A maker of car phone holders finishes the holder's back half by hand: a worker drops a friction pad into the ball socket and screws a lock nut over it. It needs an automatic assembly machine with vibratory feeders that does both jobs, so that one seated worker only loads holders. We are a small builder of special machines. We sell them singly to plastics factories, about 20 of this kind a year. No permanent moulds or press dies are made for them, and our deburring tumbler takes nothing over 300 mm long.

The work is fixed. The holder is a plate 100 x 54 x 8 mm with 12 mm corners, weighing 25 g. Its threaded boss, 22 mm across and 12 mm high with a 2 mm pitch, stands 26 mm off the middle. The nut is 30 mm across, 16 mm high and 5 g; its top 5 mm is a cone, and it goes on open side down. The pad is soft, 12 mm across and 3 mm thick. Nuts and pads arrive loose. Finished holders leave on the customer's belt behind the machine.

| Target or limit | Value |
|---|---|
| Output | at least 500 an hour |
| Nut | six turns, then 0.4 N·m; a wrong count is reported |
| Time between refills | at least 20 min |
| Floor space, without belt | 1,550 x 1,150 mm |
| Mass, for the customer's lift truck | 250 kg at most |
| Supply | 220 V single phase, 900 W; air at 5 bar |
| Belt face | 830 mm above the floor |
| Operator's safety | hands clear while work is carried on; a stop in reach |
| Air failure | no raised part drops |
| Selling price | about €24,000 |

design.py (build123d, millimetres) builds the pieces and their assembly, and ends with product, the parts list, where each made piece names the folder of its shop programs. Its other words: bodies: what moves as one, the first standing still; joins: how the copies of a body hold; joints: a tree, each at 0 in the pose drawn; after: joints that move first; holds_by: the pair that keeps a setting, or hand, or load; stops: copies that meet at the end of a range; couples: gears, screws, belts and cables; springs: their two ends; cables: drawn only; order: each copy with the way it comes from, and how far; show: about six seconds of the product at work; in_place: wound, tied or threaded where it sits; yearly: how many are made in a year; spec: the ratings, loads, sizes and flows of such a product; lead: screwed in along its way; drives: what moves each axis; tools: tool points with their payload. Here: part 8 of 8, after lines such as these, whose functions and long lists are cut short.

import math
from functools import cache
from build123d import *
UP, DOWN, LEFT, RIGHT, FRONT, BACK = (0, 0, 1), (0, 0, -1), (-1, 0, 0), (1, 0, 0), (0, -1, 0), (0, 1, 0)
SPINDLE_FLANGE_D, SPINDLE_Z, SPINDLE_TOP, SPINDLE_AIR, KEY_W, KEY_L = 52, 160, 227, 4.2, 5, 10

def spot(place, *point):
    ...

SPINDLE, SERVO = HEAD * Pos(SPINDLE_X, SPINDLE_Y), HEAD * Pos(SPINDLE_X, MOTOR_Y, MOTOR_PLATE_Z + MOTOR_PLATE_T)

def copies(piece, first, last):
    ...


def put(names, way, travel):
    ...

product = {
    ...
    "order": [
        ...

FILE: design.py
        {"group": "door", "steps": [
            {"put": ["Hinge stile-1"]}, put([*copies("Door rail", 1, 2)], LEFT, 60), put(["Door panel-1"], LEFT, 500), put(["Catch stile-1"], LEFT, 60),
            put([*copies("Screw M5x30", 1, 2)], LEFT, 60), put([*copies("Screw M5x30", 3, 4)], RIGHT, 60), put(["Earth lug-6"], BACK, 20),
            put(["Toothed washer-10"], BACK, 20), put(["Button screw M4x8-11"], BACK, 20), put(["Door strike-1"], BACK, 60), put(["Countersunk screw M4x10-1"], BACK, 60),
            put(["Button screw M4x8-9"], FRONT, 20), put(["Toothed washer-9"], BACK, 20), put(["Earth lug-5"], BACK, 20), put(["Nut M4-1"], BACK, 20), put(["Lock body-1", "Lock plug-1"], FRONT, 30), put(["Barrel nut-1"], BACK, 30),
            put(["Hinge frame leaf-1", "Hinge door leaf-1"], FRONT, 60), put(["Hinge frame leaf-2", "Hinge door leaf-2"], FRONT, 60),
            put([*copies("Countersunk screw M5x16", 1, 4)], FRONT, 60),
        ]},
        put(["@door"], FRONT, 100), put([*copies("Countersunk screw M5x16", 5, 8)], FRONT, 60),
        *[{"put": [copy], "path": [(0, out, 0), (40, 0, 0), (0, 50, 0), (520, 0, 0)]} for copy, out in zip(["Lock cam-1", "Washer M4-5", "Button screw M4x8-10"], (4, 4, 12))],
        {"group": "switch panel", "steps": [
            {"put": ["Switch panel-1"]}, put([*copies("Button shroud", 1, 2)], RIGHT, 60), put([*copies("Hand button", 1, 2), "Stop button-2", "Main switch-1"], RIGHT, 140),
        ]},
        put(["@switch panel"], RIGHT, 60), put([*copies("Button screw M5x12", 17, 20)], RIGHT, 30),
    ],
    "spec": {"grams": 215000, "volts": 220, "watts": 900,
             "flows": [{"of": "air", "bar": 5, "in": spot(SPINDLE, 0, 0, SPINDLE_TOP - 12), "out": spot(SPINDLE, 0, 0, SPINDLE_Z - 8), "bore": 4}]},
}
